**Background**

Small repair shops, radio builders and school laboratories wind relay, choke and transformer coils in ones and tens. They need a hand-cranked bench coil winder that also counts the turns. Motorised winders cost too much for this work, and counting by ear spoils coils. The user cranks with one hand and guides the wire with the other. We plan 5,000 a year.

**Goals**

- Hold bobbins with bores of 18 to 24 mm, 35 to 80 mm long, with coils up to 150 mm across.
- Wind at 600 r/min or more when the handle turns at 100 r/min. The bobbin must turn the same way as the handle.
- Need no more than 30 N at the handle for 5 N of wire tension on a 50 mm coil.
- Count every bobbin turn, to at least 50,000, in figures read directly.
- Return all figures to zero in at most two movements of one control, with no more than 15 N.

**Constraints**

- No more than 200 mm high and 400 mm long without a bobbin, to store on a shelf.
- No more than 4 kg.
- Fixes to a wooden bench with M6 bolts.
- With the handle off, it must accept a 5 mm round belt from the user's own motor, at up to 800 r/min.
- Survives 150 N on the handle, 60 N on the zeroing control and a 100 N sideways knock on the free end of the bobbin holder.
- Indoor use, in damp air as well as dry.
- Factory cost no more than €45.
- The maker is a light-engineering works. Its moulds and casting patterns must open in two halves, without side slides or loose cores. Assembly is by hand with simple fixtures.

## Design

**What the hand can give**

Wire at 5 N on a 50 mm coil needs 5 × 0.025 = 0.125 N m at the spindle. The speed target asks for a step-up of at least 6. I take 8 and a crank radius of 54 mm, so the grip needs 0.125 × 8 / 0.054 = 18.5 N before friction. I expect about 22 N with it, which leaves room under 30 N.

The rough loads are larger. A push of 150 N on the grip is 8.1 N m at the crank shaft, and the 100 N knock acts at the far end of a long overhung spindle.

**Eight to one, turning the same way**

A single gear pair would need a 152-tooth wheel on a 19-tooth pinion. At module 1 that wheel is 154 mm across, and the spindle turns against the handle. A belt step-up turns the right way but can slip, and then a counter on the crank side lies.

I use two gear pairs: 76 to 19 teeth, then 38 to 19. That gives 4 × 2 = 8 in the crank's direction, and both pinions are the same part.

Stacked upright, the three shafts would put the spindle 76 mm above the crank. With the crank axis 100 mm above the bench, the 38.5 mm pulley would then top out at 195 mm, only 5 mm under the limit. I set the middle shaft off to the back instead, which brings the spindle down to 162 mm and the top of the pulley to 181 mm. The grip still passes 38 mm above the bench, enough for the fingers.

The crank gear is moulded acetal, because 5,000 a year pays for a mould and saves cutting 76 teeth. At 8.1 N m its teeth carry 8.1 / 0.038 = 213 N over 8.15 mm of shared face. The small gears see far more turns and are hobbed from C45 steel.

**One casting for six bearings**

Bolted plates would be cheap to cut, but every machine would need its three shafts aligned by hand. A welded frame would need boring after welding anyway. I choose one grey iron casting with all six 10 mm bores reamed in one set-up. The shafts run directly in the iron. At 800 r/min the surface speed is only 0.42 m/s, so oil holes do, and the price of six ball bearings is saved.

A solid column 80 × 40 × 172 mm would weigh 4 kg alone. The casting is therefore a channel, open at the back, with side walls of 4.5 to 6 mm beside the counter and a 5 mm web behind it. It parts along its length with 1.2° of draft, so the sand mould needs no core. Three holes for M6 bolts go through an 11 mm toe in front of the column.

**Holding the bobbin**

A chuck or a set of stepped arbors would cost more than the spindle. Two steel cones tapering from 25 to 17 mm centre any bore in the range, and a knurled nut on an M10 thread pulls them together. Friction drives the bobbin.

The spindle is 9.95 mm C45, 286 mm long. The knock is worst not at the thread but at the pinion's cross-pin hole, 141 mm from the load. With the hole in line with the knock, 14.1 N m on about 52 mm³ gives 270 MPa. Drawn C45 yields at about 500 MPa.

The pulley sits on the other end, and the crank arm is stepped outward so that its eye passes the pulley by 2.5 mm. The arm is a zinc die casting with a D-shaped bore, held by one screw, so it comes off for belt drive.

**Counting tenths without a huge wheel**

The first counter drum must make a tenth of a turn per spindle turn. Taken from the spindle, a 19-tooth pinion would need a 190-tooth wheel. The crank shaft is already eight times slower, so 48 to 60 teeth does it: 0.8 turn per crank turn. The 48-tooth gear plugs into the crank gear with three moulded pegs.

Geared pointers would be simpler, but the user would have to work out the reading. I use five figure drums, reading to 99,999. Once a turn, two teeth on each of the first four drums move an eight-tooth pinion, which moves the next drum by one figure. Between carries the pinion rides on a plain ring and locks the next drum.

Running the train back to zero would take 5,000 turns of the first drum after 50,000 counts. Instead each drum carries a heart-shaped cam. A thumb lever swings a carrier through 33°. It first lifts the pinions out of mesh, then presses five fingers on the hearts, which turn the drums to zero. A comb of thin leaves keeps each freed pinion in step, and a torsion spring brings the carrier back.

Drums are acetal, pinions nylon and the carrier die-cast zinc, all from two-half tools. Figures 0 to 9 are pad-printed in white at each drum's ten marks before assembly; the drums are flamed first, because ink holds poorly on bare acetal. Body, cover and lever are stamped sheet. The counter gear is nylon, so its centre distance has 0.2 mm extra for swelling in damp air.

Screws, all nuts but the knurled one, a washer, clips, cross pins and two plastic bushes are bought.

**Putting it together**

The spindle goes in with its pinion, and the collar is pinned on the other side. The lay shaft follows with its wheel, then its pinion. The counter is built aside and held to a milled seat by one screw. The crank shaft slides in with both plastic gears, and a locked screw in its groove keeps it there. Pulley, crank, grip, cones and nut come last.

**Check against the brief**

The guards asked for below are not yet in the model that follows, and must be in before its release.

- Bobbins: met. The longest is 88 mm at an 18 mm bore and 107 mm at 24 mm. Below 28 mm long at a 24 mm bore, the cone tips meet first.
- Coil of 150 mm: met, 87 mm above the bench. Its flange can stand within 5 mm of the thumb pad, so the user zeroes before fitting a wide bobbin.
- Speed and direction: met, 800 r/min at 100 on the handle.
- Grip force: to be tested, about 22 N expected. The same 5 N on a 150 mm coil needs 56 N before friction.
- Count: range met, 99,999, in printed figures, but a bobbin that slips on its cones is miscounted. That stays open: the cones' grip is to be tested, and if they slip, the bobbin needs a positive drive.
- Zeroing: missed in one case. If the first drum's heart, or another's in the middle of a carry, stops with its point under the finger, the user must nudge the crank and press again. The first drum may also start up to 0.4 of a figure ahead. Question to the buyer: may both faults stand, or is a dearer zeroing device wanted, which has still to be worked out? The force is to be tested; I expect 6 to 9 N, and 13 N with dry, rough drums.
- Height and length: met without the guards, 181 and 344 mm. To be checked with them; they may add 19 mm in height and 56 mm in length.
- Mass: to be weighed, about 3 kg expected.
- 150 N on the grip: to be tested. With the push at the grip's outer end, an M6 thread on the grip pin would see over 600 MPa, close to its yield. The pin therefore has an M8 thread, where 150 N × 45 mm on 26.5 mm³ gives about 255 MPa, and an 11 mm shoulder that seats it on the arm. The crank gear's teeth see about 35 MPa with the load shared, but 61 MPa if one tooth took it all at its tip, which is close to acetal's yield; if the test marks them, the shared face must be wider. The push also pulls the bench bolts with about 1.5 kN together, because they sit only 11 to 18 mm behind the toe's front edge and the rear has none. Bolts at the rear of the foot would cut this pull and must be added.
- 60 N on the lever: to be tested, about 170 MPa expected.
- 100 N knock: to be tested. I work out 270 MPa at the pin hole, without the local peak at the hole's edge.
- M6 bolts: met, with three 6.6 mm holes, spot-faced to 13 mm for washers.
- Belt: met by the pulley's 5 mm groove, with the motor in front of or behind the machine. Led straight down, the belt would rub on the crank shaft. Running at 800 r/min is to be tested.
- Damp air: to be tested. The spindle, shafts and pulley are bare metal and would rust, so a protective finish has to be chosen.
- Two-half tools and hand assembly: met. The moulded and cast shapes have no undercuts, their cross holes are drilled afterwards, and the parts go together one by one.
- Cost: not costed; a costing against the €45 is due before release. Plain iron bearings, one casting, the shared pinion and the moulded gears and drums serve it.

Guarding is missed: the gears are open and the crank passes close to the pulley, so fingers and hair must keep clear. Fixed guards must cover the gears and the pulley, with openings for the belt, leave no edge where the crank can shear a finger, and screen the thumb pad from the bobbin. Their shape has to be worked out; they add cost and mass and may push the crank and cones outward. Nothing stops the spindle running back if the user lets go. The lever must not be pressed while the machine turns. Both hazards stay open: a releasable brake and a lock on the lever are still to be designed.

design.py (build123d, millimetres) builds the pieces and their assembly, and ends with product, the parts list, where each made piece names the folder of its shop programs. Its other words: bodies: what moves as one, the first standing still; joins: how the copies of a body hold; joints: a tree, each at 0 in the pose drawn; after: joints that move first; stops: copies that meet at the end of a range; couples: gears, screws, belts and cables; followers: pushed along until they touch; springs: their two ends; order: each copy with the way it comes from, and how far; show: about six seconds of the product at work; stands: false if it is held, hung or bolted down; mounted: what a wall, door or bench holds; comes_out: pulls right out; pushed: stays until it is moved on; bends: pressed aside as the other moves; yearly: how many are made in a year; spec: the ratings, loads, sizes and flows of such a product. Part 1 of 2:

FILE: design.py
"""Hand-crank coil winder, geared 1 to 8, with a five-drum turn counter."""
from math import acos, atan2, cos, degrees, hypot, radians, sin, tan

from build123d import *


def polar(r, angle, at=(0, 0)):
    return at[0] + r * cos(radians(angle)), at[1] + r * sin(radians(angle))


# Gear train. All shafts lie along x; an axis is (y, z), and angles run from +y toward +z.
MODULE, PRESSURE_ANGLE, CUT_LASH, MOULD_LASH = 1, 20, 0.06, 0.1
PINION_Z, WHEEL_Z, CRANK_Z, TAKEOFF_Z = 19, 38, 76, 48
COUNTER_Z = 60  # one count for each turn of the spindle
TO_LAY, TO_CRANK, TO_AXLE = 212, 282, 0
SPINDLE = (0, 162)
LAY = polar(MODULE * (PINION_Z + WHEEL_Z) / 2, TO_LAY, SPINDLE)
CRANK = polar(MODULE * (PINION_Z + CRANK_Z) / 2, TO_CRANK, LAY)
SWELL = 0.2  # room for the nylon counter gear in damp air
AXLE = polar(MODULE * (TAKEOFF_Z + COUNTER_Z) / 2 + SWELL, TO_AXLE, CRANK)

# Frame
PARTING, DRAFT, STOCK = 9, 1.2, 2
FACE, COLUMN, CHANNEL, CHEEK = 46.5, 40, 34, 24.7  # half widths
HEIGHT, FRONT, WEB, BOSS_R = 179, 15, 3, 10.3
BACK_EDGE = [(-6, 176.5, 30), (-27, 155, 2), (-23, 100, 200), (-27, 42, 90), (-46, 1)]  # y, z, radius: over the cheeks and down the ribs
FOOT_W, FOOT_BACK, FOOT_FRONT, FOOT_T, FOOT_R = 94, -54, 31, 7, 12
SEAT, SEAT_LOW, LEDGE = 8, 82, 140  # milled seat of the counter
TOE_W, TOE_FRONT, TOE_T, TOE_R = 75, 43, 11, 8  # the bolting flange ahead of the column
BENCH_D, BENCH_SPOT, BENCH_SEAT, BENCH_HOLES = 6.6, 13, 9, [(-27, 25), (0, 32), (27, 25)]  # spot-faced for M6 bolts and washers
OIL_D, OIL_AT, OIL_HOLES = 4.5, 110, [(SPINDLE, 33.5), (LAY, 35)]
KEEPER_X, KEEPER_SEAT, SPOT_D = 36.5, 9.5, 9  # a locked screw keeps the crank shaft in by a groove
MOUNT_Z, M3_CLEAR, M4, M5, M8 = 120, 3.4, 4, 5, 8
MOUNT_Y, MOUNT_SPOT = WEB + 1, 7  # spot face for the counter screw

# Shafts and what sits on them
BORE, SHAFT, PIN, EDGE = 10, 9.95, 3, 0.5
FLOAT = 0.3  # end float
HUB_X = FACE + FLOAT / 2
GEAR_W, PINION_L, PINION_HUB, PINION_PIN = 10, 18, 16, 14
COLLAR_D, COLLAR_L, COLLAR_AT, COLLAR_PIN_L = 19, 10, -60, 18
SPINDLE_X0, SPINDLE_X1, THREAD_X, TIP_D, TIP_L = -78.5, 207.5, 105, 7.5, 6
THREAD, THREAD_PITCH = 10, 1.5  # ISO metric M10
LAY_X0, LAY_X1 = -HUB_X - PINION_L, HUB_X + GEAR_W
WHEEL_BORE, WHEEL_SEAT, WHEEL_LAND = 8, 8.01, 3  # pressed over a straight knurl onto a plain land; the knurl is drawn smooth
CRANK_X0, CRANK_X1, FLAT = -84, 46, 3.5  # the flat keys the crank's D bore, and its end keeps the crank clear of the pulley
GROOVE_D, GROOVE_W = 7, 4.15
PULLEY_L, RIM_D, RIM_W, FLANGE_D = 16, 38.5, 7.5, 28.5
BELT, BELT_SEAT = 5, 23  # groove for a 5 mm round belt
BELT_X = RIM_W + BELT / 2
CONE_X, CONE_L, CONE_D, CONE_TIP, CONE_LANDS, CONE_BORE = HUB_X + PINION_L, 23.5, 25, 17, (8, 21), 10.1
NUT_X, NUT_D, NUT_L, NUT_EDGES, KNURLS = CONE_X + 2 * CONE_L, 22, 10, (1, 2.5), 44

# Moulded gears
GEAR_WALL, GEAR_BORE, GEAR_HUB, TAKEOFF_W = 2.5, 10.05, 14.5, 6
GEAR_X = -FACE - FLOAT - TAKEOFF_W - GEAR_W
RIBS, PEG_D, PEG_R, PEGS, DRIVE_PIN_L, PIN_SPREAD = 6, 4, 16, 3, 24, 0.2
DRIVE_PIN_X = GEAR_X + (GEAR_W - GEAR_WALL - PIN) / 2

# Crank
THROW, ARM_X, ARM_HUB, ARM_HUB_L, ARM_SCREW = 54, -81.5, 22, 14, 7
EYE_D, EYE_L, EYE_CORE, EYE_OFFSET = 17.5, 9.5, 6.4, -9  # the eye passes the pulley by 2.5
ARM_W, ARM_T, ARM_KNEES, ARM_DRAFT = (19, 15), (8, 5.5), (14, 21, 46.5), 1.5
HOLLOW, HOLLOW_AT, HOLLOW_FLOOR = (11, 13), 17.5, 4.5  # cored from the arm's inner face
GRIP_L, GRIP_D, GRIP_NECK, GRIP_CROWN = 43, 17.5, 14.5, 40.5
GRIP_X = ARM_X + EYE_OFFSET
GRIP_PIN_D, GRIP_PIN_L, GRIP_HEAD, GRIP_HEAD_H, SLOT_W, RUN_OUT = (11, 12), 43.5, 14, 3, 1.5, 1.5  # class 8.8

# Counter
DRUMS, DRUM_Z, CARRY_Z, CARRY_MODULE, CARRY_LASH = 5, 20, 8, 1.5, 0.1
SWING, WINDOW_AT, CARRY_AT, PIVOT_AT, PIVOT_R, HEART_AT = 33, 30, 95, 131, 28, 217
PIVOT = polar(PIVOT_R, PIVOT_AT, AXLE)
CARRY = polar(CARRY_MODULE * (DRUM_Z + CARRY_Z) / 2 + SWELL, CARRY_AT, AXLE)
CARRY_ARM = (CARRY[0] - PIVOT[0], CARRY[1] - PIVOT[1])
CASE, BODY_T, COVER_T, PLATE_T = 40, 1.5, 0.8, 1.5
INSIDE, CASE_LOW, CASE_TOP, CASE_FRONT, SLOPE, CASE_R = CASE - BODY_T, SEAT_LOW + 1, LEDGE - COVER_T - 0.1, AXLE[0] + 24, 21, 2
AXLE_D, AXLE_HOLE, AXLE_FLAT, CLIP_D, CLIP_T, CLIP_GROOVE = 4, 4.1, 1.5, 3.2, 0.6, 0.65  # grooves for DIN 6799 clips
BUSH_D, BUSH_OVERSIZE, BUSH_L, BUSH_FLANGE, BUSH_T = 5.5, 0.04, 3, 9.5, 0.75  # pressed in, with the flanges outside the case
END_PLAY = 0.1  # at each end of a pinion, and of the one bush that locates the axle
COUNTER_X, COUNTER_W, COUNTER_HUB_L = -51.5, 4.5, 10.2
AXLE_X0, AXLE_X1, STACK_END = -53.5, 43, CASE + BUSH_T - BUSH_L - END_PLAY - CLIP_T
DRUM_PITCH, DRUM_GAP, DRUM_NOSE, MARKS, MARK_L = 13.8, 0.05, 0.15, 10, 0.6
DRUM_R, RING_R, BAND, LOCK_W = 16.5, 16.2, (4.8, 9.8), 1.8  # the band bears the figures; the pinions lock on the ring beside it
DRUM_TIP, CARRY_TIP, DRIVER_TIP = (15.8, 16.4), (7.3, 7.7), (15.7, 16.1)  # where a tooth's flanks end, and its point
HEART_R, HEART_W, NOTCH_SLOPE = (2.7, 13), 2.7, 30  # at the notch and at the point
DRUM_HUB, DRUM_RIM, DRUM_FLOOR, DRUM_HAUNCH = 3.8, 13.7, 4, 3.5  # the hollow
HEART_HOLE, HEART_HOLE_R, BALANCE = 6.5, 7, 0.3  # a hole in the heart, and the hollow's shift toward it, balance the drum
DRUM_L, TOOTH_AT = DRUM_PITCH - DRUM_GAP, CARRY_AT - 180 / DRUM_Z
DRUM_X = [STACK_END - (DRUMS - i) * DRUM_PITCH for i in range(DRUMS)]
DRIVER_L, DRIVER_W, DRIVER_HUB, DRIVER_LASH = 4.3, 2.5, 8, 0.9
SCAR_R, SCAR_ROOM = 8.5, 0.7  # a recess in the drive wheel clears the units drum's gate scar
GATE_PAD_D, GATE_PAD_R = 2, 6.5  # the drive wheel is gated on a pad on its free side
DRIVER_PLAY = 3
DRIVER_X = DRUM_X[0] - DRUM_GAP - DRIVER_L
AXLE_CLIPS = [COUNTER_X - CLIP_T, DRIVER_X - END_PLAY - CLIP_T, STACK_END, CASE + BUSH_T + END_PLAY]
WINDOW, PANE, PANE_T, WINDOW_X = (6, 10), (67, 15), 0.5, (DRUM_X[0] + DRUM_X[-1] + sum(BAND)) / 2
ROD_D, ROD_HOLE, ROD_L, SIDE_ROOM = 3, 3.1, 76.4, 0.7  # the room lies beside each step of a pinion
FIN_STEP_AT, FIN_STEP = 3.4, 0.5  # a step in each fin clears its pinion's gate scar
FIN_T, FINGER_T, EAR_R, EAR_X, CARRIER_DRAFT = 1.4, 1.4, 6.5, INSIDE - FLOAT / 2, 0.6
CARRY_X = [x - DRUM_PITCH + BAND[1] + SIDE_ROOM for x in DRUM_X]
CARRY_W, CARRY_L = DRUM_X[0] + BAND[0] - SIDE_ROOM - CARRY_X[0], DRUM_PITCH - FIN_T - 2 * END_PLAY
FIN_X = [CARRY_X[0] - END_PLAY - FIN_T / 2 + i * DRUM_PITCH for i in range(DRUMS + 1)]
FINGER_X = [x + (HEART_W - DRUM_GAP - DRUM_NOSE) / 2 for x in DRUM_X]
NOSE_R, NOSE_ANGLE = 0.7, 20  # a finger's round nose, which lies in the heart's notch at the end of the swing
NOSE = polar(HEART_R[0] + NOSE_R / cos(radians(NOTCH_SLOPE)), HEART_AT - SWING, polar(-PIVOT_R, PIVOT_AT - SWING))
DIMPLE_D, DIMPLE_H, DIMPLE_X, DIMPLE_Z, CLINCH_D = 4, 3.5, FINGER_X[2], 98, 4.2
BRIDGE = SEAT + BODY_T + DIMPLE_H - PIVOT[0]  # the carrier's back, from its pivot
BRIDGE_TOP, BRIDGE_LOW, BRIDGE_EDGE = -2.5, -14.5, (-3.7, -10)
RESET_D, RESET_HOLE, RESET_FLAT, RESET_X0, RESET_X1, RELIEF_D, RELIEF_W = 8, 8.1, 2.6, -41, 62, 3.9, 1.3
RESET_PIN, RESET_PIN_L, RESET_PIN_X = 2.5, 12, (FIN_X[-1] - FIN_T / 2 + EAR_X) / 2
SLEEVE_D, SLEEVE_X, LEVER_X, LEVER_AT = 14.5, CASE + FLOAT / 2, 52, 45
STUD_X = LEVER_X + PLATE_T - 0.2  # short of the lever's face, so that the nut clamps the lever on the flats' ends
PAD, PAD_W, PAD_L, PAD_CURL = (-29.5, 16), 19, 17.5, 9  # the thumb pad is curled one way, not dished
SQUARE_R, LEAF_AT, LEAF_GAP, LEAF_T, LEAF_W = 4, 50, 0.4, 0.25, 2.8
LEAF_X = [x + (CARRY_W + CARRY_L) / 2 for x in CARRY_X]
LIP_Y, LIP_Z, LIP_W, LIP_SCREWS = 22, 134, 66, [(x + DRUM_PITCH / 2, 16.5) for x in (LEAF_X[0], LEAF_X[-2])]
CLINCH_NUTS = [Location((0, SEAT + BODY_T, MOUNT_Z), (-90, 0, 0)),
               *[Location((x, y, z), (turn, 0, 0)) for z, turn in ((LIP_Z - BODY_T, 180), (CASE_LOW + BODY_T, 0)) for x, y in LIP_SCREWS]]
WIRE, COIL_R, COILS, COIL_PITCH, SPRING_X, SPRING_LEG, NOTCH = 1.2, 5.2, 6, 1.3, FIN_X[2] + 2.5, 10.5, 2
# One leg of the return spring lies on the edge of the carrier's bridge and swings clear of the drums, the other in a notch in the body's lip.
LIP_EDGE = (LIP_Y - NOTCH - PIVOT[0], LIP_Z - BODY_T - PIVOT[1])
SPRING_IN, SPRING_OUT = [degrees(atan2(z, y) + side * acos((COIL_R + WIRE / 2) / hypot(y, z))) % 360 for (y, z), side in ((BRIDGE_EDGE, -1), (LIP_EDGE, 1))]
SPRING_TURNS = COILS + (SPRING_IN - SPRING_OUT) / 360

UP = (Align.CENTER, Align.CENTER, Align.MIN)
DOWN = (Align.CENTER, Align.CENTER, Align.MAX)


def outline(*corners):
    """A polygon; a corner (x, y, r) is rounded."""
    with BuildSketch() as sketch:
        Polygon(*[c[:2] for c in corners], align=None)
        for x, y, r in (c for c in corners if len(c) == 3):
            fillet(sketch.vertices().sort_by_distance((x, y, 0))[0], r)
    return sketch.sketch


def turned(*corners):
    """An outline of (radius, z) revolved about z."""
    with BuildPart() as part:
        with BuildSketch(Plane.XZ):
            add(outline(*corners))
        revolve(axis=Axis.Z)
    return part.part


def prism(shape, plane, start, end):
    """A sketch extruded between two distances from a plane."""
    with BuildPart() as part:
        with BuildSketch(plane.offset(start)):
            add(shape)
        extrude(amount=end - start)
    return part.part


def strip(t, *points, radius=None):
    """The section of a bent sheet, along its middle line."""
    with BuildSketch() as sketch:
        with BuildLine():
            FilletPolyline(*points, radius=(radius or t) + t / 2)
        trace(line_width=t)
    return sketch.sketch


def flat(height, start, end):
    """What is milled off a shaft to leave a flat on +x."""
    return Solid.make_box(BORE, BORE, end - start, Plane((height, -BORE / 2, start)))


def d_hole(d, height):
    with BuildSketch() as sketch:
        Circle(d / 2)
        split(bisect_by=Plane.YZ.offset(height), keep=Keep.BOTTOM)
    return sketch.sketch


def reset_hole():
    with BuildSketch() as sketch:
        Circle(RESET_HOLE / 2)
        Rectangle(2 * RESET_FLAT + RESET_HOLE - RESET_D, 2 * RESET_D, mode=Mode.INTERSECT)
    return sketch.sketch


def radial(z, angle=0, r=0):
    """A place on a round piece whose z axis points outward."""
    return Rot(0, 0, angle) * Pos(r, 0, z) * Rot(0, 90, 0)


def teeth(z, lash, module=MODULE, tip=None, point=None, only=None):
    """An involute gear's outline with tooth 0 on +x. Teeth that drop into mesh end in a point."""
    pitch = module * z / 2
    base, root, tip = pitch * cos(radians(PRESSURE_ANGLE)), pitch - 1.25 * module, tip or pitch + module
    roll = lambda r: degrees(tan(acos(base / r)) - acos(base / r))
    flank = lambda r, side: polar(r, side * (90 / z - degrees(lash / 2 / pitch) + roll(pitch) - roll(max(r, base))))
    start = max(base, root - 0.1)
    with BuildSketch() as tooth:
        with BuildLine():
            for side in (-1, 1):
                ThreePointArc(*[flank(r, side) for r in (start, (start + tip) / 2, tip)])
            (Polyline if point else ThreePointArc)(flank(tip, -1), (point or tip, 0), flank(tip, 1))
            Polyline(flank(start, 1), flank(root - 0.5, 1), flank(root - 0.5, -1), flank(start, -1))
        make_face()
    with BuildSketch() as gear:
        Circle(root)
        with Locations(*[Rot(0, 0, 360 * k / z) for k in only or range(z)]):
            add(tooth.sketch)
    return gear.sketch


def recess(r0, r1, face, floor):
    """A drafted ring pocket in a moulding."""
    lean = 0.03 * abs(floor - face)
    return turned((r0, face), (r1, face), (r1 - lean, floor, 0.6), (r0 + lean, floor, 0.6))


def core_pins(d, start, parting, end):
    """A moulded bore, drafted both ways from the parting."""
    return turned((0, start), *[(d / 2 + 0.01 * abs(z - parting), z) for z in sorted({start, parting, end})], (0, end))


def taper(y):
    """What the draft takes off a face of the frame at y."""
    return abs(y - PARTING) * tan(radians(DRAFT))


def plan(half, back, front, *r):
    """A drafted outline of the frame from above."""
    side = [(half - taper(back), back, *r), (half, PARTING, 100), (half - taper(front), front, *r)]
    return outline(*side, *[(-c[0], *c[1:]) for c in side[::-1]])


def pocket(half, r, *corners):
    """A hollow in the frame's back: a side outline between drafted walls."""
    wide = half + taper(FOOT_BACK)
    with BuildPart() as part:
        add(prism(outline(*corners), Plane.YZ, -FACE, FACE))
        add(prism(outline((wide, FOOT_BACK), (half, PARTING), (-half, PARTING), (-wide, FOOT_BACK)), Plane.XY, -10, 200), mode=Mode.INTERSECT)
        walls = part.faces().sort_by(Axis.X)
        fillet([e for e in walls[0].edges() + walls[-1].edges() if e.center().Y > FOOT_BACK + 1], r)
    return part.part


def boss(low, high):
    """A bearing boss round one or two shafts, run out to the parting."""
    top, bottom = polar(BOSS_R, 90 + DRAFT, high), polar(BOSS_R, 270 - DRAFT, low)
    with BuildSketch() as sketch:
        with BuildLine():
            front, under, over = PARTING + 0.2, bottom[1] - taper(bottom[0]), top[1] + taper(top[0])
            Line(bottom, (front, under))
            SagittaArc((front, over), (front, under), (over - under) / 60)
            Line((front, over), top)
            if low != high:
                crown = RadiusArc(top, polar(BOSS_R, TO_LAY - 90, high), -BOSS_R)
                top = Line(crown @ 1, polar(BOSS_R, TO_LAY - 90, low)) @ 1
            ThreePointArc(top, polar(BOSS_R, 180, low), bottom)
        make_face()
    return sketch.sketch


def seams(part):
    """The edges that the last feature made, in a fixed order."""
    return part.edges(Select.NEW).sort_by(lambda e: e.center().dot(Vector(1, 2, 3)))


def frame_casting():
    """The frame as cast, with stock on the foot, the boss faces and the counter's seat."""
    deep = PARTING - 0.2
    with BuildPart() as foot:
        add(prism(plan(FOOT_W / 2, FOOT_BACK, FOOT_FRONT, FOOT_R), Plane.XY, -10, 10))
        back, front = FOOT_BACK - 1, FOOT_FRONT + 1
        sole = [(y, taper(y) - STOCK - 1) for y in (back, PARTING, front)]
        add(prism(outline(*sole, (front, FOOT_T - taper(front)), (PARTING, FOOT_T, 40), (back, FOOT_T - taper(back))), Plane.YZ, -FOOT_W, FOOT_W), mode=Mode.INTERSECT)
        fillet([e for e in foot.edges() if e.bounding_box().min.Z > 0 and e.length < FOOT_W - 1], 3)
    with BuildPart() as toe:
        add(prism(plan(TOE_W / 2, FOOT_BACK, TOE_FRONT, TOE_R), Plane.XY, -10, 20))
        add(prism(outline(*[(y, taper(y) - STOCK - 1) for y in (PARTING + 2, TOE_FRONT)], *[(y, TOE_T - taper(y)) for y in (TOE_FRONT, PARTING + 2)]), Plane.YZ, -TOE_W, TOE_W), mode=Mode.INTERSECT)
        fillet([e for e in toe.faces().sort_by(Axis.Z)[-1].edges() if e.center().Y > FRONT], 2)
    with BuildPart() as bosses:
        for shafts in ((LAY, SPINDLE), (CRANK, CRANK)):
            add(prism(boss(*shafts), Plane.YZ, -FOOT_W, FOOT_W))
        add(prism(plan(FACE + STOCK + 0.5, FOOT_BACK, FOOT_FRONT), Plane.XY, 0, HEIGHT), mode=Mode.INTERSECT)
    with BuildPart() as frame:
        add(prism(outline((FRONT, 1), (PARTING + STOCK, SEAT_LOW, 40), (PARTING + STOCK, LEDGE - 3, 3), (FRONT, LEDGE + 1, 3), (FRONT, HEIGHT - taper(FRONT), 2.5),
                          (PARTING - 1.3, HEIGHT, 15), *BACK_EDGE), Plane.YZ, -FACE, FACE))
        add(prism(plan(COLUMN, FOOT_BACK, FOOT_FRONT), Plane.XY, 0, 200), mode=Mode.INTERSECT)
        across = frame.faces().filter_by_position(Axis.X, -1, 1)
        fillet([e for e in across.edges() if abs(e.center().X) > CHANNEL and e.center().Z > 2], 1.8)
        add(pocket(CHANNEL, 4, (FOOT_BACK, -8), (deep, -8, 5), (deep, FOOT_T + 5, 40), (WEB, SEAT_LOW, 40), (WEB, LEDGE + 3, 5), (FOOT_BACK, LEDGE + 3)), mode=Mode.SUBTRACT)
        fillet([e for e in seams(frame) if e.center().Z > 2], 1.5)
        add(foot.part)
        fillet(seams(frame), 3)
        add(toe.part)
        fillet(seams(frame), 2.5)
        add(bosses.part)
        fillet([e for e in seams(frame) if e.center().Y < PARTING], 3)
        add(pocket(CHEEK, 2, (FOOT_BACK, 80), (WEB, 80, 3), (WEB, LEDGE + 3, 3), (deep, LEDGE + 7, 3), (deep, 190, 3), (FOOT_BACK, 190)), mode=Mode.SUBTRACT)
        fillet([e for e in seams(frame) if e.center().Z > LAY[1] + 3 or e.length > 10 and abs(e.center().X) > CHEEK], 1.2)
    return frame.part


def make_frame():
    with BuildPart() as frame:
        add(frame_casting())
        Box(200, 200, 10, align=DOWN, mode=Mode.SUBTRACT)
        with Locations((FACE + 5, 0, SEAT_LOW), (-FACE - 5, 0, SEAT_LOW)):
            Box(10, 100, 100, align=UP, mode=Mode.SUBTRACT)
        with Locations((0, SEAT + 10, SEAT_LOW)):
            Box(200, 20, LEDGE - SEAT_LOW, align=UP, mode=Mode.SUBTRACT)
        with Locations(Plane.YZ), Locations(SPINDLE, LAY, CRANK):
            Cylinder(BORE / 2, FOOT_W, mode=Mode.SUBTRACT)
        with Locations(*[on(axis) * radial(side * x, OIL_AT) for axis, x in OIL_HOLES for side in (-1, 1)], on(CRANK) * radial(-KEEPER_X, 180)):
            Cylinder(OIL_D / 2, 20, align=UP, mode=Mode.SUBTRACT)
        with Locations(on(CRANK) * radial(KEEPER_X, 180, KEEPER_SEAT)):
            Cylinder(M4 / 2, KEEPER_SEAT, align=DOWN, mode=Mode.SUBTRACT)
            Cylinder(SPOT_D / 2, 5, align=UP, mode=Mode.SUBTRACT)
        with Locations(Location((0, MOUNT_Y, MOUNT_Z), (90, 0, 0))):
            Cylinder(M3_CLEAR / 2, 20, mode=Mode.SUBTRACT)
            Cylinder(MOUNT_SPOT / 2, 5, align=UP, mode=Mode.SUBTRACT)
        with Locations((0, 0, BENCH_SEAT)), Locations(*BENCH_HOLES):
            Cylinder(BENCH_D / 2, TOE_T, align=DOWN, mode=Mode.SUBTRACT)
            Cylinder(BENCH_SPOT / 2, TOE_T, align=UP, mode=Mode.SUBTRACT)
    return frame.part


def make_spindle():
    r, tip, end = SHAFT / 2, TIP_D / 2, SPINDLE_X1 - TIP_L
    with BuildPart() as spindle:
        add(turned((0, SPINDLE_X0), (r - EDGE, SPINDLE_X0), (r, SPINDLE_X0 + EDGE), (r, THREAD_X), (THREAD / 2, THREAD_X), (THREAD / 2, end - THREAD / 2 + tip),
                   (tip, end), (tip, SPINDLE_X1 - EDGE), (tip - EDGE, SPINDLE_X1), (0, SPINDLE_X1)))
        with Locations(radial(HUB_X + PINION_PIN), radial(-HUB_X - COLLAR_L / 2, COLLAR_AT)):
            Cylinder(PIN / 2, BORE, mode=Mode.SUBTRACT)
    return spindle.part


def make_lay_shaft():
    r, seat = SHAFT / 2, WHEEL_SEAT / 2
    with BuildPart() as shaft:
        add(turned((0, LAY_X0), (r - EDGE, LAY_X0), (r, LAY_X0 + EDGE), (r, HUB_X), (seat, HUB_X), (seat, LAY_X1 - 1), (seat - 0.3, LAY_X1), (0, LAY_X1)))
        with Locations(radial(LAY_X0 + PINION_PIN)):
            Cylinder(PIN / 2, BORE, mode=Mode.SUBTRACT)
    return shaft.part


def grooved_rod(d, start, end, edge, groove_d, groove_w, middles):
    with BuildPart() as rod:
        with Locations((0, 0, start)):
            Cylinder(d / 2, end - start, align=UP)
        chamfer(rod.edges().filter_by(GeomType.CIRCLE), edge)
        with Locations(*[(0, 0, z) for z in middles]):
            Cylinder(d, groove_w, mode=Mode.SUBTRACT)
            Cylinder(groove_d / 2, groove_w)
    return rod.part


def make_crank_shaft():
    with BuildPart() as shaft:
        add(grooved_rod(SHAFT, CRANK_X0, CRANK_X1, EDGE, GROOVE_D, GROOVE_W, [KEEPER_X]))
        add(flat(FLAT, CRANK_X0, ARM_X + ARM_HUB_L), mode=Mode.SUBTRACT)
        with Locations(radial(DRIVE_PIN_X)):
            Cylinder(PIN / 2, BORE, mode=Mode.SUBTRACT)
    return shaft.part


def bored(bore, *outside):
    """A turned piece with a chamfered bore."""
    b, start, end = bore / 2, outside[0][1], outside[-1][1]
    return turned((b, start + EDGE), (b + EDGE, start), *outside, (b + EDGE, end), (b, end - EDGE))


def ring(d, bore, length):
    return bored(bore, (d / 2 - EDGE, 0), (d / 2, EDGE), (d / 2, length - EDGE), (d / 2 - EDGE, length))


def pinion_blank():
    r, hub = MODULE * (PINION_Z + 2) / 2, PINION_HUB / 2
    return bored(BORE, (r - EDGE, 0), (r, EDGE), (r, GEAR_W - EDGE), (r - EDGE, GEAR_W), (hub, GEAR_W), (hub, PINION_L - EDGE), (hub - EDGE, PINION_L))


def make_pinion():
    with BuildPart() as pinion:
        add(pinion_blank())
        add(prism(teeth(PINION_Z, CUT_LASH), Plane.XY, 0, PINION_L), mode=Mode.INTERSECT)
        with Locations(radial(PINION_PIN)):
            Cylinder(PIN / 2, 2 * PINION_HUB, mode=Mode.SUBTRACT)
    return pinion.part


def wheel_blank():
    return ring(MODULE * (WHEEL_Z + 2), WHEEL_BORE, GEAR_W)


def make_lay_wheel():
    with BuildPart() as wheel:
        add(wheel_blank())
        add(prism(teeth(WHEEL_Z, CUT_LASH), Plane.XY, 0, GEAR_W), mode=Mode.INTERSECT)
    return wheel.part


def make_collar():
    with BuildPart() as collar:
        add(ring(COLLAR_D, BORE, COLLAR_L))
        with Locations(radial(COLLAR_L / 2)):
            Cylinder(PIN / 2, 2 * COLLAR_D, mode=Mode.SUBTRACT)
    return collar.part


def pulley_blank():
    rim, flange = RIM_D / 2, FLANGE_D / 2
    return bored(BORE, (rim, 0, 3.6), (rim, RIM_W, 3.6), (flange, RIM_W), (flange, PULLEY_L - EDGE), (flange - EDGE, PULLEY_L))


def make_pulley():
    with BuildPart() as pulley:
        add(pulley_blank())
        with BuildSketch(Plane.XZ), Locations((BELT_SEAT / 2 + BELT, BELT_X)):
            SlotOverall(2 * BELT, BELT)
        revolve(axis=Axis.Z, mode=Mode.SUBTRACT)
        with Locations(radial(BELT_X)):
            Cylinder(M4 / 2, RIM_D, align=UP, mode=Mode.SUBTRACT)
    return pulley.part


def make_cone():
    r, tip = CONE_D / 2, CONE_TIP / 2
    return bored(CONE_BORE, (r - EDGE, 0), (r, EDGE), (r, CONE_LANDS[0]), (tip, CONE_LANDS[1]), (tip, CONE_L - EDGE), (tip - EDGE, CONE_L))


def nut_blank():
    r, (inner, outer) = NUT_D / 2, NUT_EDGES
    return bored(THREAD, (r - inner, 0), (r, inner), (r, NUT_L - outer), (r - outer, NUT_L))


def make_knurled_nut():
    with BuildPart() as nut:
        add(nut_blank())
        with BuildSketch():
            with PolarLocations(NUT_D / 2, KNURLS):
                Rectangle(0.6, 0.6, rotation=45)
        extrude(amount=NUT_L, mode=Mode.SUBTRACT)
    return nut.part


def make_crank_gear():
    rim, depth = MODULE * CRANK_Z / 2 - 4, (GEAR_W - GEAR_WALL) / 2
    crown, cheek = DRIVE_PIN_L / 2, PIN / 2 + GEAR_WALL
    with BuildPart() as pockets:
        add(recess(crown, rim, 0, depth))
        with PolarLocations(0, RIBS, 180 / RIBS):
            add(prism(outline((-0.7, 0), (0.7, 0), (0.8, depth), (-0.8, depth)), Plane.YZ, 0, rim + 1), mode=Mode.SUBTRACT)
    with BuildPart() as hub_pockets:  # they leave a wall along each side of the drive pin
        add(recess(GEAR_HUB / 2, crown - GEAR_WALL, 0, depth))
        add(prism(outline((-cheek, 0), (cheek, 0), (cheek + 0.1, depth), (-cheek - 0.1, depth)), Plane.YZ, -crown, crown), mode=Mode.SUBTRACT)
    with BuildPart() as gear:
        add(prism(teeth(CRANK_Z, MOULD_LASH), Plane.XY, 0, GEAR_W))
        add([pockets.part, hub_pockets.part, recess(GEAR_HUB / 2, rim, GEAR_W, GEAR_W - depth)], mode=Mode.SUBTRACT)
        with BuildSketch(Plane.XY.offset(depth)):  # slot for the drive pin
            Rectangle(DRIVE_PIN_L + 2, PIN + PIN_SPREAD)
        extrude(amount=-depth, taper=-1, mode=Mode.SUBTRACT)
        add(core_pins(GEAR_BORE, 0, GEAR_W / 2, GEAR_W), mode=Mode.SUBTRACT)
        with PolarLocations(PEG_R, PEGS):
            Hole(PEG_D / 2 + 0.05)
    return gear.part


def make_takeoff_gear():
    with BuildPart() as gear:
        add(prism(teeth(TAKEOFF_Z, MOULD_LASH), Plane.XY, 0, TAKEOFF_W))
        add(recess(GEAR_HUB / 2, MODULE * TAKEOFF_Z / 2 - 4, TAKEOFF_W, GEAR_WALL), mode=Mode.SUBTRACT)
        add(core_pins(GEAR_BORE, 0, TAKEOFF_W, TAKEOFF_W), mode=Mode.SUBTRACT)
        with PolarLocations(PEG_R, PEGS):
            Cone(PEG_D / 2 - 0.03, PEG_D / 2 + 0.04, (GEAR_W + GEAR_WALL) / 2, align=DOWN)
    return gear.part


def axle_bore(length, turns=(0,)):
    """A moulded D bore that fits the counter's axle at z = 0."""
    wider = 0.02 + 0.01 * length
    with BuildPart() as bore:
        with BuildSketch(Plane.XY.offset(length)), Locations(*[Rot(0, 0, turn) for turn in turns]):
            add(d_hole(AXLE_D + 2 * wider, AXLE_FLAT + wider))
        extrude(amount=-length, taper=0.55)
    return bore.part


def make_counter_gear():
    with BuildPart() as gear:
        add(prism(teeth(COUNTER_Z, MOULD_LASH), Plane.XY, 0, COUNTER_W))
        add(recess(3.5, MODULE * COUNTER_Z / 2 - 4, COUNTER_W, GEAR_WALL), mode=Mode.SUBTRACT)
        Cone(4.2, 4, COUNTER_HUB_L, align=UP)
        add(axle_bore(COUNTER_HUB_L), mode=Mode.SUBTRACT)
    return gear.part


def arm_side(*beyond):
    """The arm's cranked inner face from the side, closed by further corners."""
    eye = EYE_OFFSET + EYE_L
    return prism(outline((ARM_HUB, ARM_HUB_L), (-ARM_KNEES[0], ARM_HUB_L, 10), (-ARM_KNEES[2], eye, 3), (-THROW - EYE_D, eye), *beyond), Plane.YZ, -ARM_HUB, ARM_HUB)


def arm_bore(stock=0):
    return Rot(0, 0, 180) * d_hole(BORE - 2 * stock, FLAT + (BORE - SHAFT) / 2 - stock)


def arm_casting():
    lean = tan(radians(ARM_DRAFT))
    root, end = ARM_HUB_L - ARM_T[0], EYE_OFFSET + EYE_L - ARM_T[1]
    outer = [(-THROW - EYE_D, end), (-ARM_KNEES[2], end, 3), (-ARM_KNEES[1], root, 10), (ARM_HUB, root)]
    with BuildPart() as hollow:
        with BuildSketch(Plane.XY.offset(ARM_HUB_L)), Locations((0, -HOLLOW_AT)):
            RectangleRounded(*HOLLOW, 3)
        extrude(amount=EYE_OFFSET - ARM_HUB_L, taper=2 * ARM_DRAFT)
        add(arm_side(*outer).moved(Pos(0, 0, HOLLOW_FLOOR)), mode=Mode.INTERSECT)
    with BuildPart() as arm:
        with BuildSketch(Plane.XY.offset(ARM_HUB_L)):
            Polygon((-ARM_W[0] / 2, 0), (-ARM_W[1] / 2, -THROW), (ARM_W[1] / 2, -THROW), (ARM_W[0] / 2, 0), align=None)
        extrude(amount=EYE_OFFSET - ARM_HUB_L, taper=ARM_DRAFT)
        add(arm_side(*outer), mode=Mode.INTERSECT)
        add(hollow.part, mode=Mode.SUBTRACT)
        for y, z, d, length in ((0, 0, ARM_HUB, ARM_HUB_L), (-THROW, EYE_OFFSET, EYE_D, EYE_L)):
            with Locations((0, y, z)):
                Cone(d / 2 - lean * length, d / 2, length, align=UP)
            fillet(arm.edges().filter_by_position(Axis.Z, z - 0.01, z + 0.01).sort_by(SortBy.LENGTH)[-1], 1)
        extrude(arm_bore(0.25), ARM_HUB_L, taper=ARM_DRAFT / 2, mode=Mode.SUBTRACT)
        with Locations((0, -THROW, EYE_OFFSET)):
            Cone(EYE_CORE / 2, EYE_CORE / 2 - lean * EYE_L, EYE_L, align=UP, mode=Mode.SUBTRACT)
    return arm.part


def make_crank_arm():
    with BuildPart() as arm:
        add(arm_casting())
        extrude(arm_bore(), ARM_HUB_L, mode=Mode.SUBTRACT)
        with Locations((0, -THROW)):
            Hole(M8 / 2)
        with Locations(radial(ARM_SCREW, 180)):
            Cylinder(M4 / 2, ARM_HUB, align=UP, mode=Mode.SUBTRACT)
    return arm.part


def make_grip():
    neck, mouth = (d / 2 + 0.12 for d in GRIP_PIN_D)
    return turned((neck, 0), (GRIP_NECK / 2, 0, 0.5), (GRIP_D / 2, GRIP_CROWN), (GRIP_HEAD / 2 + 0.8, GRIP_L), (mouth, GRIP_L), (mouth - 0.05, GRIP_L - 5.5), (neck + 0.05, 5.5))


def grip_pin_blank():
    r, neck, mouth, head = (d / 2 for d in (M8, *GRIP_PIN_D, GRIP_HEAD))
    top = GRIP_PIN_L + GRIP_HEAD_H
    return turned((0, -EYE_L), (r - 0.8, -EYE_L), (r, 0.8 - EYE_L), (r, 0), (neck, 0), (neck, GRIP_PIN_L - 6), (mouth, GRIP_PIN_L - 5), (mouth, GRIP_PIN_L),
                  (head, GRIP_PIN_L), (head, GRIP_PIN_L + 1), (3, top, 5), (0, top))


def make_grip_pin():
    with BuildPart() as pin:
        add(grip_pin_blank())
        with Locations((0, 0, GRIP_PIN_L + GRIP_HEAD_H)):
            Box(GRIP_HEAD, SLOT_W, GRIP_HEAD_H, mode=Mode.SUBTRACT)  # screwdriver slot
    return pin.part


def make_drive_wheel():
    """Keyed on the axle's flat, it turns the units drum through the first pinion. Its thin, pointed teeth let that pinion drop in wherever the crank stands,
    and its play lets it give way forward, so that the zeroed drums are not pulled back into a carry."""
    face = DRIVER_L - DRUM_NOSE
    with BuildPart() as wheel:
        add(prism(teeth(DRUM_Z, DRIVER_LASH, CARRY_MODULE, *DRIVER_TIP), Plane.XY, face - DRIVER_W, face), rotation=(0, 0, TOOTH_AT - AXLE_TURN))
        add(recess(DRIVER_HUB / 2, SCAR_R, face, face - SCAR_ROOM), mode=Mode.SUBTRACT)
        Cylinder(DRIVER_HUB / 2, DRIVER_L, align=UP)
        with Locations((0, GATE_PAD_R)):
            Cylinder(GATE_PAD_D / 2, face - DRIVER_W, align=UP)
        add(axle_bore(DRIVER_L, (-DRIVER_PLAY, DRIVER_PLAY)), mode=Mode.SUBTRACT)
    return wheel.part


def heart():
    """Two spirals, steep enough to turn a dry drum on its axle up to a friction of 0.3."""
    (low, high), bore = HEART_R, 0.6 * AXLE_HOLE
    with BuildSketch() as sketch:
        with BuildLine():
            Spline(*[polar((low + bore) * ((high + bore) / (low + bore)) ** (a / 180) - bore, a) for a in range(0, 181, 10)])
            mirror(about=Plane.XZ)
        make_face()
    return sketch.sketch


def make_drum():
    """Heart cam, twenty teeth, the figure band with ten marks at its edge, the notched locking ring, and two carry teeth."""
    floor, rim, ring_end = DRUM_FLOOR, DRUM_RIM - 0.15, BAND[1] + LOCK_W
    with BuildPart() as drum:
        add(prism(heart(), Plane.XY, 0, HEART_W), rotation=(0, 0, HEART_AT))
        add(prism(teeth(DRUM_Z, CARRY_LASH, CARRY_MODULE, *DRUM_TIP), Plane.XY, HEART_W, BAND[0]), rotation=(0, 0, TOOTH_AT))
        add(turned((0, BAND[0]), (DRUM_R + 0.05, BAND[0]), (DRUM_R, BAND[1]), (RING_R, BAND[1]), (RING_R, ring_end - 0.2), (RING_R - 0.4, ring_end), (0, ring_end)))
        with BuildSketch(Plane.XY.offset(BAND[1])), PolarLocations(DRUM_R, MARKS, WINDOW_AT):
            Rectangle(0.5, 0.8)
        extrude(amount=-MARK_L, mode=Mode.SUBTRACT)
        add(prism(outline((0, 0), polar(2 * DRUM_R, TOOTH_AT), polar(2 * DRUM_R, TOOTH_AT - 360 / DRUM_Z)), Plane.XY, BAND[1], DRUM_L), mode=Mode.SUBTRACT)
        add(prism(teeth(DRUM_Z, CARRY_LASH, CARRY_MODULE, RING_R, only=(0, -1)), Plane.XY, BAND[1], DRUM_L - DRUM_NOSE), rotation=(0, 0, TOOTH_AT))
        with Locations(polar(-BALANCE, HEART_AT)):
            add(turned((0, floor), (rim - DRUM_HAUNCH, floor), (rim, floor + DRUM_HAUNCH), (DRUM_RIM, DRUM_L), (0, DRUM_L)), mode=Mode.SUBTRACT)
        add(turned((0, floor), (DRUM_HUB + 0.2, floor), (DRUM_HUB, DRUM_L), (0, DRUM_L)))
        with Locations(polar(-HEART_HOLE_R, HEART_AT)):
            add(core_pins(HEART_HOLE, 0, floor, floor), mode=Mode.SUBTRACT)
        add(core_pins(AXLE_HOLE, 0, floor, DRUM_L), mode=Mode.SUBTRACT)
    return drum.part


def make_carry_pinion():
    """Eight teeth, of which every other one runs on to lock against the drum's ring, and a square that the locating spring sets in step with those four."""
    flank, point = CARRY_TIP
    with BuildPart() as pinion:
        add(prism(teeth(CARRY_Z, CARRY_LASH, CARRY_MODULE, flank, point, range(1, CARRY_Z, 2)), Plane.XY, 0, LOCK_W))
        add(prism(teeth(CARRY_Z, CARRY_LASH, CARRY_MODULE, flank, point), Plane.XY, LOCK_W, CARRY_W))
        add(turned((0, 0), (point - 1, 0), (point + 1, 0.6), (point + 1, CARRY_W - 0.6), (point - 1, CARRY_W), (0, CARRY_W)), mode=Mode.INTERSECT)  # lead-in between the bands
        with BuildSketch(Plane.XY.offset(CARRY_W)):
            RegularPolygon(SQUARE_R, 4, rotation=LEAF_AT - CARRY_AT + 45)
        extrude(amount=CARRY_L - CARRY_W, taper=0.6)
        add(core_pins(ROD_D + 0.15, 0, LOCK_W, CARRY_L), mode=Mode.SUBTRACT)
    return pinion.part


def make_counter_axle():
    with BuildPart() as axle:
        add(grooved_rod(AXLE_D, AXLE_X0, AXLE_X1, 0.3, CLIP_D, CLIP_GROOVE, [x + CLIP_T / 2 for x in AXLE_CLIPS]))
        add(flat(AXLE_FLAT, AXLE_X0, DRIVER_X + DRIVER_L), mode=Mode.SUBTRACT)
    return axle.part


def make_pinion_shaft():
    with BuildPart() as shaft:
        Cylinder(ROD_D / 2, ROD_L)
        chamfer(shaft.edges().filter_by(GeomType.CIRCLE), 0.2)
    return shaft.part


def case_corners(out=0):
    """The three front corners of the counter's case, moved outward by out."""
    a, top, front = radians(WINDOW_AT), CASE_TOP + out, CASE_FRONT + out
    knee = AXLE[1] + (SLOPE + out - (front - AXLE[0]) * cos(a)) / sin(a)
    brow = AXLE[0] + (SLOPE + out - (top - AXLE[1]) * sin(a)) / cos(a)
    return [(front, CASE_LOW - out), (front, knee), (brow, top)]


def body_shell():
    """The counter's back, with two sides and two lips."""
    t = BODY_T
    back, side, relief = SEAT + t / 2, CASE - t / 2, 2 * t + 1
    with BuildPart() as body:
        add(prism(outline((SEAT + relief, CASE_LOW), *[(*c, CASE_R) for c in case_corners()], (SEAT + relief, CASE_TOP)), Plane.YZ, INSIDE, CASE))
        mirror(about=Plane.YZ)
        add(prism(strip(t, (-side, LIP_Y), (-side, back), (side, back), (side, LIP_Y)), Plane.XY, CASE_LOW + relief, LIP_Z - relief))
        add(prism(strip(t, (LIP_Y, CASE_LOW + t / 2), (back, CASE_LOW + t / 2), (back, LIP_Z - t / 2), (LIP_Y, LIP_Z - t / 2)), Plane.YZ, -LIP_W / 2, LIP_W / 2))
        with Locations((SPRING_X, LIP_Y, LIP_Z)):
            Box(NOTCH, 2 * NOTCH, 3 * t, mode=Mode.SUBTRACT)
        with Locations(*CLINCH_NUTS):
            Cylinder(CLINCH_D / 2, 3 * t, mode=Mode.SUBTRACT)
    return body.part


def make_counter_body():
    with BuildPart() as body:
        add(body_shell())
        for y, mode in ((SEAT + BODY_T, Mode.ADD), (SEAT, Mode.SUBTRACT)):  # the dimple that the carrier rests on
            with Locations(Location((DIMPLE_X, y, DIMPLE_Z), (-90, 0, 0))):
                Cone(DIMPLE_D / 2 + DIMPLE_H, DIMPLE_D / 2, DIMPLE_H, align=UP, mode=mode)
        for axis, d in ((AXLE, BUSH_D), (PIVOT, RESET_HOLE)):
            with Locations(on(axis)):
                Hole(d / 2)
    return body.part


def make_counter_cover():
    corners = case_corners(COVER_T / 2)
    with BuildPart() as cover:
        add(prism(strip(COVER_T, (SEAT + 1, corners[0][1]), *corners, (SEAT + 1, corners[-1][1]), radius=CASE_R), Plane.YZ, -CASE, CASE))
        with BuildSketch(on(AXLE) * radial(WINDOW_X, WINDOW_AT, SLOPE)), GridLocations(DRUM_PITCH, 0, DRUMS, 1):
            RectangleRounded(*WINDOW, 1)
        extrude(amount=COVER_T, mode=Mode.SUBTRACT)
        with Locations(*[(x, y, CASE_LOW) for x, y in LIP_SCREWS]):
            Cylinder(M3_CLEAR / 2, 3, mode=Mode.SUBTRACT)
    return cover.part


def make_window():
    with BuildPart() as window:
        with BuildSketch():
            RectangleRounded(*PANE, 1)
        extrude(amount=PANE_T)
    return window.part


def carrier_web(shape, x, t, at):
    """A drafted web of the carrier, t thick at a distance ahead of the pivot."""
    side = [(u, t / 2 + (at - u) * tan(radians(CARRIER_DRAFT))) for u in (BRIDGE, PIVOT_R)]
    with BuildPart() as web:
        add(prism(shape, Plane.XY, x - t, x + t))
        add(prism(outline(*[(u, x - h) for u, h in side], *[(u, x + h) for u, h in side[::-1]]), Plane.XZ, -CASE, CASE), mode=Mode.INTERSECT)
    return web.part


def carrier_casting():
    """A bridge with five fingers for the hearts, two ears for the pinion shaft, and fins that keep each pinion in its place."""
    (u, v), (edge, level) = CARRY_ARM, BRIDGE_EDGE
    beak, slope = NOSE[0] + NOSE_R / sin(radians(NOSE_ANGLE)), tan(radians(NOSE_ANGLE))
    finger = outline((BRIDGE, NOSE[1] - (beak - BRIDGE) * slope), (beak, NOSE[1], NOSE_R), (edge + 0.5, NOSE[1] + (beak - edge - 0.5) * slope, 3), (edge - 0.8, level), (BRIDGE, level))
    root = [(0, EAR_R, 20), (BRIDGE, EAR_R + 0.5), (BRIDGE, level + 1), (2, -EAR_R, 20)]
    ear, fin = outline(*root, (u + 3.5, v - 3.2, 3), (u + 3.5, v + 3.2, 3)), outline(*root, (u - 1.8, v - 3.5, 1), (u - 1.8, v + 3.5, 1))
    hub = outline((BRIDGE, -EAR_R - 0.2), (EAR_R, 0.3 - EAR_R, 6), (EAR_R, EAR_R - 0.3, 6), (BRIDGE, EAR_R + 0.2))
    step = outline((0, -FIN_STEP), polar(2 * EAR_R, -CARRIER_DRAFT, (0, -FIN_STEP)), (2 * EAR_R, FIN_T), (0, FIN_T))
    with BuildPart() as carrier:
        add(prism(outline((BRIDGE, BRIDGE_LOW), (edge - 0.3, level - 2, 1), BRIDGE_EDGE, (BRIDGE + 2, BRIDGE_TOP - 0.3, 1), (BRIDGE, BRIDGE_TOP)), Plane.XY, FIN_X[0], FIN_X[-1]))
        add([carrier_web(finger, x, FINGER_T, NOSE[0]) for x in FINGER_X])
        add([carrier_web(fin if x in FIN_X[1:-1] else ear, x, FIN_T, u - SQUARE_R) for x in FIN_X])
        with Locations(*[(u - FIN_STEP_AT, v, x + FIN_T / 2) for x in FIN_X[:-1]]):
            add(prism(step, Plane.XZ, -EAR_R, EAR_R), mode=Mode.SUBTRACT)
        add(carrier_web(hub, (FIN_X[-1] + EAR_X) / 2, EAR_X - FIN_X[-1], BRIDGE))
    return carrier.part


def make_carrier():
    with BuildPart() as carrier:
        add(carrier_casting())
        Hole(RESET_HOLE / 2)
        with Locations(CARRY_ARM):
            Hole(ROD_HOLE / 2)
        with Locations(radial(RESET_PIN_X, 90)):
            Hole(RESET_PIN / 2)
    return carrier.part


def make_reset_shaft():
    r, stud, neck = RESET_D / 2, M5 / 2, RELIEF_D / 2
    with BuildPart() as shaft:
        add(turned((0, RESET_X0), (r - EDGE, RESET_X0), (r, RESET_X0 + EDGE), (r, STUD_X), (neck, STUD_X), (neck, STUD_X + RELIEF_W), (stud, STUD_X + RELIEF_W),
                   (stud, RESET_X1 - EDGE), (stud - EDGE, RESET_X1), (0, RESET_X1)))
        with PolarLocations(0, 2):
            add(flat(RESET_FLAT, LEVER_X, STUD_X), mode=Mode.SUBTRACT)
        with Locations(radial(RESET_PIN_X, 90)):
            Hole(RESET_PIN / 2)
    return shaft.part


def make_reset_sleeve():
    return ring(SLEEVE_D, RESET_HOLE, LEVER_X - SLEEVE_X)


def make_reset_lever():
    t, (u, v) = PLATE_T, PAD
    heel, toe, under, neck, low, high = u - 7.5, u + 2.5, v - 4, 2.2 * t, u - PAD_W / 2, u + PAD_W / 2
    with BuildPart() as lever:
        add(prism(strip(t, (u - PAD_W, v), (u + 5, v), polar(PAD_W, PAD_CURL, (u + 5, v)), radius=20), Plane.XY, 0, 2 * PAD_L))
        add(prism(outline((heel, neck), (toe, neck), (high, 5.5, 6), (high, PAD_L, 7), (low, PAD_L, 7), (low, 6.5, 8)), Plane.XZ, -2 * v, 0), mode=Mode.INTERSECT)
        add(prism(strip(t, (under, t / 2), (v, t / 2), (v, neck)), Plane.YZ, heel, toe))
        add(prism(outline((7.5, -9.5, 7), (7.5, 7, 7), (toe, under - 1, 1), (toe, under + 1), (heel, under + 1), (heel, 5, 2)), Plane.XY, 0, t))
        add(prism(reset_hole(), Plane.XY, 0, t), rotation=(0, 0, -LEVER_AT), mode=Mode.SUBTRACT)
    return lever.part


def make_locating_spring():
    """Each leaf meets a pinion's square before the teeth have left the drum. The square slides along the slanted leaf, so it cannot stay on a corner."""
    back, level = SEAT + 2 * BODY_T, LIP_Z + LEAF_T / 2
    tip = polar(3, LEAF_AT - 90, polar(SQUARE_R + LEAF_GAP + LEAF_T / 2, LEAF_AT, CARRY))
    knee = (tip[0] - (level - tip[1]) * tan(radians(LEAF_AT)), level)
    with BuildSketch() as comb:
        for places, width, length in (([sum(LEAF_X) / DRUMS], LEAF_X[-1] - LEAF_X[0] + LEAF_W, 4), (LEAF_X, LEAF_W, CASE), ([x for x, _ in LIP_SCREWS], 8, 9)):
            with Locations(*[(x, back) for x in places]):
                Rectangle(width, length, align=(Align.CENTER, Align.MIN))
        fillet(comb.vertices(), 0.4)
        with Locations(*LIP_SCREWS):
            Circle(M3_CLEAR / 2, mode=Mode.SUBTRACT)
    with BuildPart() as spring:
        add(prism(strip(LEAF_T, (SEAT, level), knee, tip, radius=2), Plane.YZ, -CASE, CASE))
        add(prism(comb.sketch, Plane.XY, CARRY[1], CASE_TOP), mode=Mode.INTERSECT)
    return spring.part


def spring_path():
    with BuildLine() as path:
        coil = Helix(COIL_PITCH, SPRING_TURNS * COIL_PITCH, COIL_R)
        Line((COIL_R, -SPRING_LEG), coil @ 0)
        Line(coil @ 1, coil @ 1 + polar(SPRING_LEG, 90 + 360 * SPRING_TURNS))
    return Rot(0, 0, SPRING_OUT) * path.wire()


def make_return_spring():
    path = spring_path()
    with BuildPart() as spring:
        with BuildSketch(Plane(path @ 0, z_dir=path % 0)):
            Circle(WIRE / 2)
        sweep(path=path)
    return spring.part


def make_screw(d, length):
    """ISO 7045 pan head with a cross recess."""
    r, high = {3: (2.8, 2.4), 4: (4, 3.1)}[d]
    with BuildPart() as screw:
        add(turned((0, -length), (0.39 * d, -length), (d / 2, 0.12 * d - length), (d / 2, 0), (r, 0), (r, high, 0.6 * high), (0, high)))
        for plane in (Plane.XZ, Plane.YZ):
            add(prism(outline((-0.55 * d, high), (-0.4, 0.8), (0.4, 0.8), (0.55 * d, high)), plane, -d / 8, d / 8), mode=Mode.SUBTRACT)
    return screw.part


def make_set_screw():
    with BuildPart() as screw:
        add(turned((0, -6), (1.55, -6), (2, -5.5), (2, 0), (0, 0)))
        with BuildSketch():
            RegularPolygon(1, 6, major_radius=False)
        extrude(amount=-2.3, mode=Mode.SUBTRACT)
    return screw.part


def make_nut(d, flats, high):
    with BuildPart() as nut:
        add(turned((d / 2, 0), (flats / 2, 0), (0.6 * flats, 0.5), (0.6 * flats, high - 0.5), (flats / 2, high), (d / 2, high)))
        with BuildSketch():
            RegularPolygon(flats / 2, 6, major_radius=False)
        extrude(amount=high, mode=Mode.INTERSECT)
    return nut.part


def make_lock_nut():
    with BuildPart() as nut:
        add([make_nut(M5, 8, 4.7), turned((2.5, 4.7), (3.75, 4.7), (3.75, 6.2, 0.6), (2.5, 6.2))])
    return nut.part

def make_spring_pin(d, length):  # ISO 8752
    wall, lead, slot = {2.5: (0.5, 0.5, 0.3), 3: (0.6, 0.6, 0.36)}[d]
    with BuildPart() as pin:
        Cylinder(d / 2, length, align=DOWN)
        chamfer(pin.edges().filter_by(GeomType.CIRCLE), lead, wall / 2)
        Cylinder(d / 2 - wall, length, align=DOWN, mode=Mode.SUBTRACT)
        with Locations((0, -d / 2)):
            Box(slot, d, length, align=DOWN, mode=Mode.SUBTRACT)
    return pin.part


def make_pin(length):  # ISO 8740, drawn without its three grooves
    with BuildPart() as pin:
        Cylinder(PIN / 2, length, align=UP)
        chamfer(pin.edges().filter_by(GeomType.CIRCLE), 0.3)
    return pin.part


def make_washer(bore, d, t):
    return turned((bore / 2, 0), (d / 2, 0), (d / 2, t), (bore / 2, t))


def make_clip(groove, d, t):
    with BuildPart() as clip:
        add(make_washer(groove, d, t))
        with Locations((d / 2, 0)):
            Box(d, 0.83 * groove, 3 * t, mode=Mode.SUBTRACT)
    return clip.part


def make_bush():
    b, r, end = AXLE_D / 2 + 0.025, (BUSH_D + BUSH_OVERSIZE) / 2, BUSH_T - BUSH_L
    return turned((b, end), (r - 0.3, end), (r, end + 0.5), (r, 0), (BUSH_FLANGE / 2, 0), (BUSH_FLANGE / 2, BUSH_T), (b, BUSH_T))


def make_clinch_nut():
    return turned((1.5, -0.9), (CLINCH_D / 2, -0.9), (CLINCH_D / 2, 0), (3.15, 0), (3.15, 1.5), (1.5, 1.5))


def on(axis, x=0, turn=0):
    """Lays a piece's z axis along a shaft."""
    return Plane.YZ.location * Location((*axis, x), (0, 0, turn))


def meshed(turn, z, mate_z, toward):
    """The turn at which a mate's teeth enter those of a gear."""
    return (toward + 180 + (180 + (toward - turn) * z) / mate_z) % (360 / mate_z)


SPINDLE_TURN = 195
LAY_TURN = meshed(0, CRANK_Z, PINION_Z, TO_CRANK - 180) + 6 * 360 / PINION_Z
WHEEL_TURN = meshed(SPINDLE_TURN, PINION_Z, WHEEL_Z, TO_LAY)
AXLE_TURN = meshed(0, TAKEOFF_Z, COUNTER_Z, TO_AXLE) + 90
COLLAR_TURN = SPINDLE_TURN + COLLAR_AT

if __name__ == "__main__":
    pinion, cone, drum, carry, bush = make_pinion(), make_cone(), make_drum(), make_carry_pinion(), make_bush()
    pinion_pin, case_screw, clinch_nut, axle_clip = make_pin(PINION_HUB), make_screw(3, 5), make_clinch_nut(), make_clip(CLIP_D, 7, CLIP_T)
    assembly = Compound(children=[
        Location() * make_frame(),  # Frame-1
        on(SPINDLE, 0, SPINDLE_TURN) * make_spindle(),  # Spindle-1
        on(SPINDLE, HUB_X, SPINDLE_TURN) * pinion,  # Pinion-1
        on(SPINDLE, HUB_X) * radial(PINION_PIN, SPINDLE_TURN, -PINION_HUB / 2) * pinion_pin,  # Pinion pin-1
        on(SPINDLE, -HUB_X - COLLAR_L, COLLAR_TURN) * make_collar(),  # Collar-1
        on(SPINDLE, -HUB_X) * radial(-COLLAR_L / 2, COLLAR_TURN, -COLLAR_PIN_L / 2) * make_pin(COLLAR_PIN_L),  # Collar pin-1
        on(SPINDLE, SPINDLE_X0, COLLAR_TURN) * make_pulley(),  # Pulley-1
        on(SPINDLE, SPINDLE_X0) * radial(BELT_X, COLLAR_TURN, SHAFT / 2 + 6) * make_set_screw(),  # Set screw-1
        on(SPINDLE, CONE_X) * cone,  # Cone-1
        on(SPINDLE, NUT_X) * Rot(180, 0, 0) * cone,  # Cone-2
        on(SPINDLE, NUT_X) * make_knurled_nut(),  # Knurled nut-1
        on(LAY, 0, LAY_TURN) * make_lay_shaft(),  # Lay shaft-1
        on(LAY, HUB_X, WHEEL_TURN) * make_lay_wheel(),  # Lay wheel-1
        on(LAY, LAY_X0, LAY_TURN) * pinion,  # Pinion-2
        on(LAY, LAY_X0) * radial(PINION_PIN, LAY_TURN, -PINION_HUB / 2) * pinion_pin,  # Pinion pin-2
        on(CRANK, 0, 180) * make_crank_shaft(),  # Crank shaft-1
        on(CRANK) * radial(DRIVE_PIN_X, 0, DRIVE_PIN_L / 2) * make_spring_pin(PIN, DRIVE_PIN_L),  # Drive pin-1
        on(CRANK, GEAR_X) * make_crank_gear(),  # Crank gear-1
        on(CRANK, GEAR_X + GEAR_W) * make_takeoff_gear(),  # Takeoff gear-1
        on(CRANK) * radial(KEEPER_X, 180, GROOVE_D / 2 + 0.2 + 16) * make_screw(4, 16),  # Keeper screw-1
        on(CRANK) * radial(KEEPER_X, 180, KEEPER_SEAT) * Rot(0, 0, 30) * make_nut(M4, 7, 3.2),  # Nut-1
        on(CRANK, ARM_X) * make_crank_arm(),  # Crank arm-1
        on(CRANK, ARM_X) * radial(ARM_SCREW, 180, FLAT + 12) * make_screw(4, 12),  # Crank screw-1
        on(polar(THROW, 270, CRANK), GRIP_X) * Rot(180, 0, 0) * make_grip_pin(),  # Grip pin-1
        on(polar(THROW, 270, CRANK), GRIP_X - (GRIP_PIN_L - GRIP_L) / 2) * Rot(180, 0, 0) * make_grip(),  # Grip-1
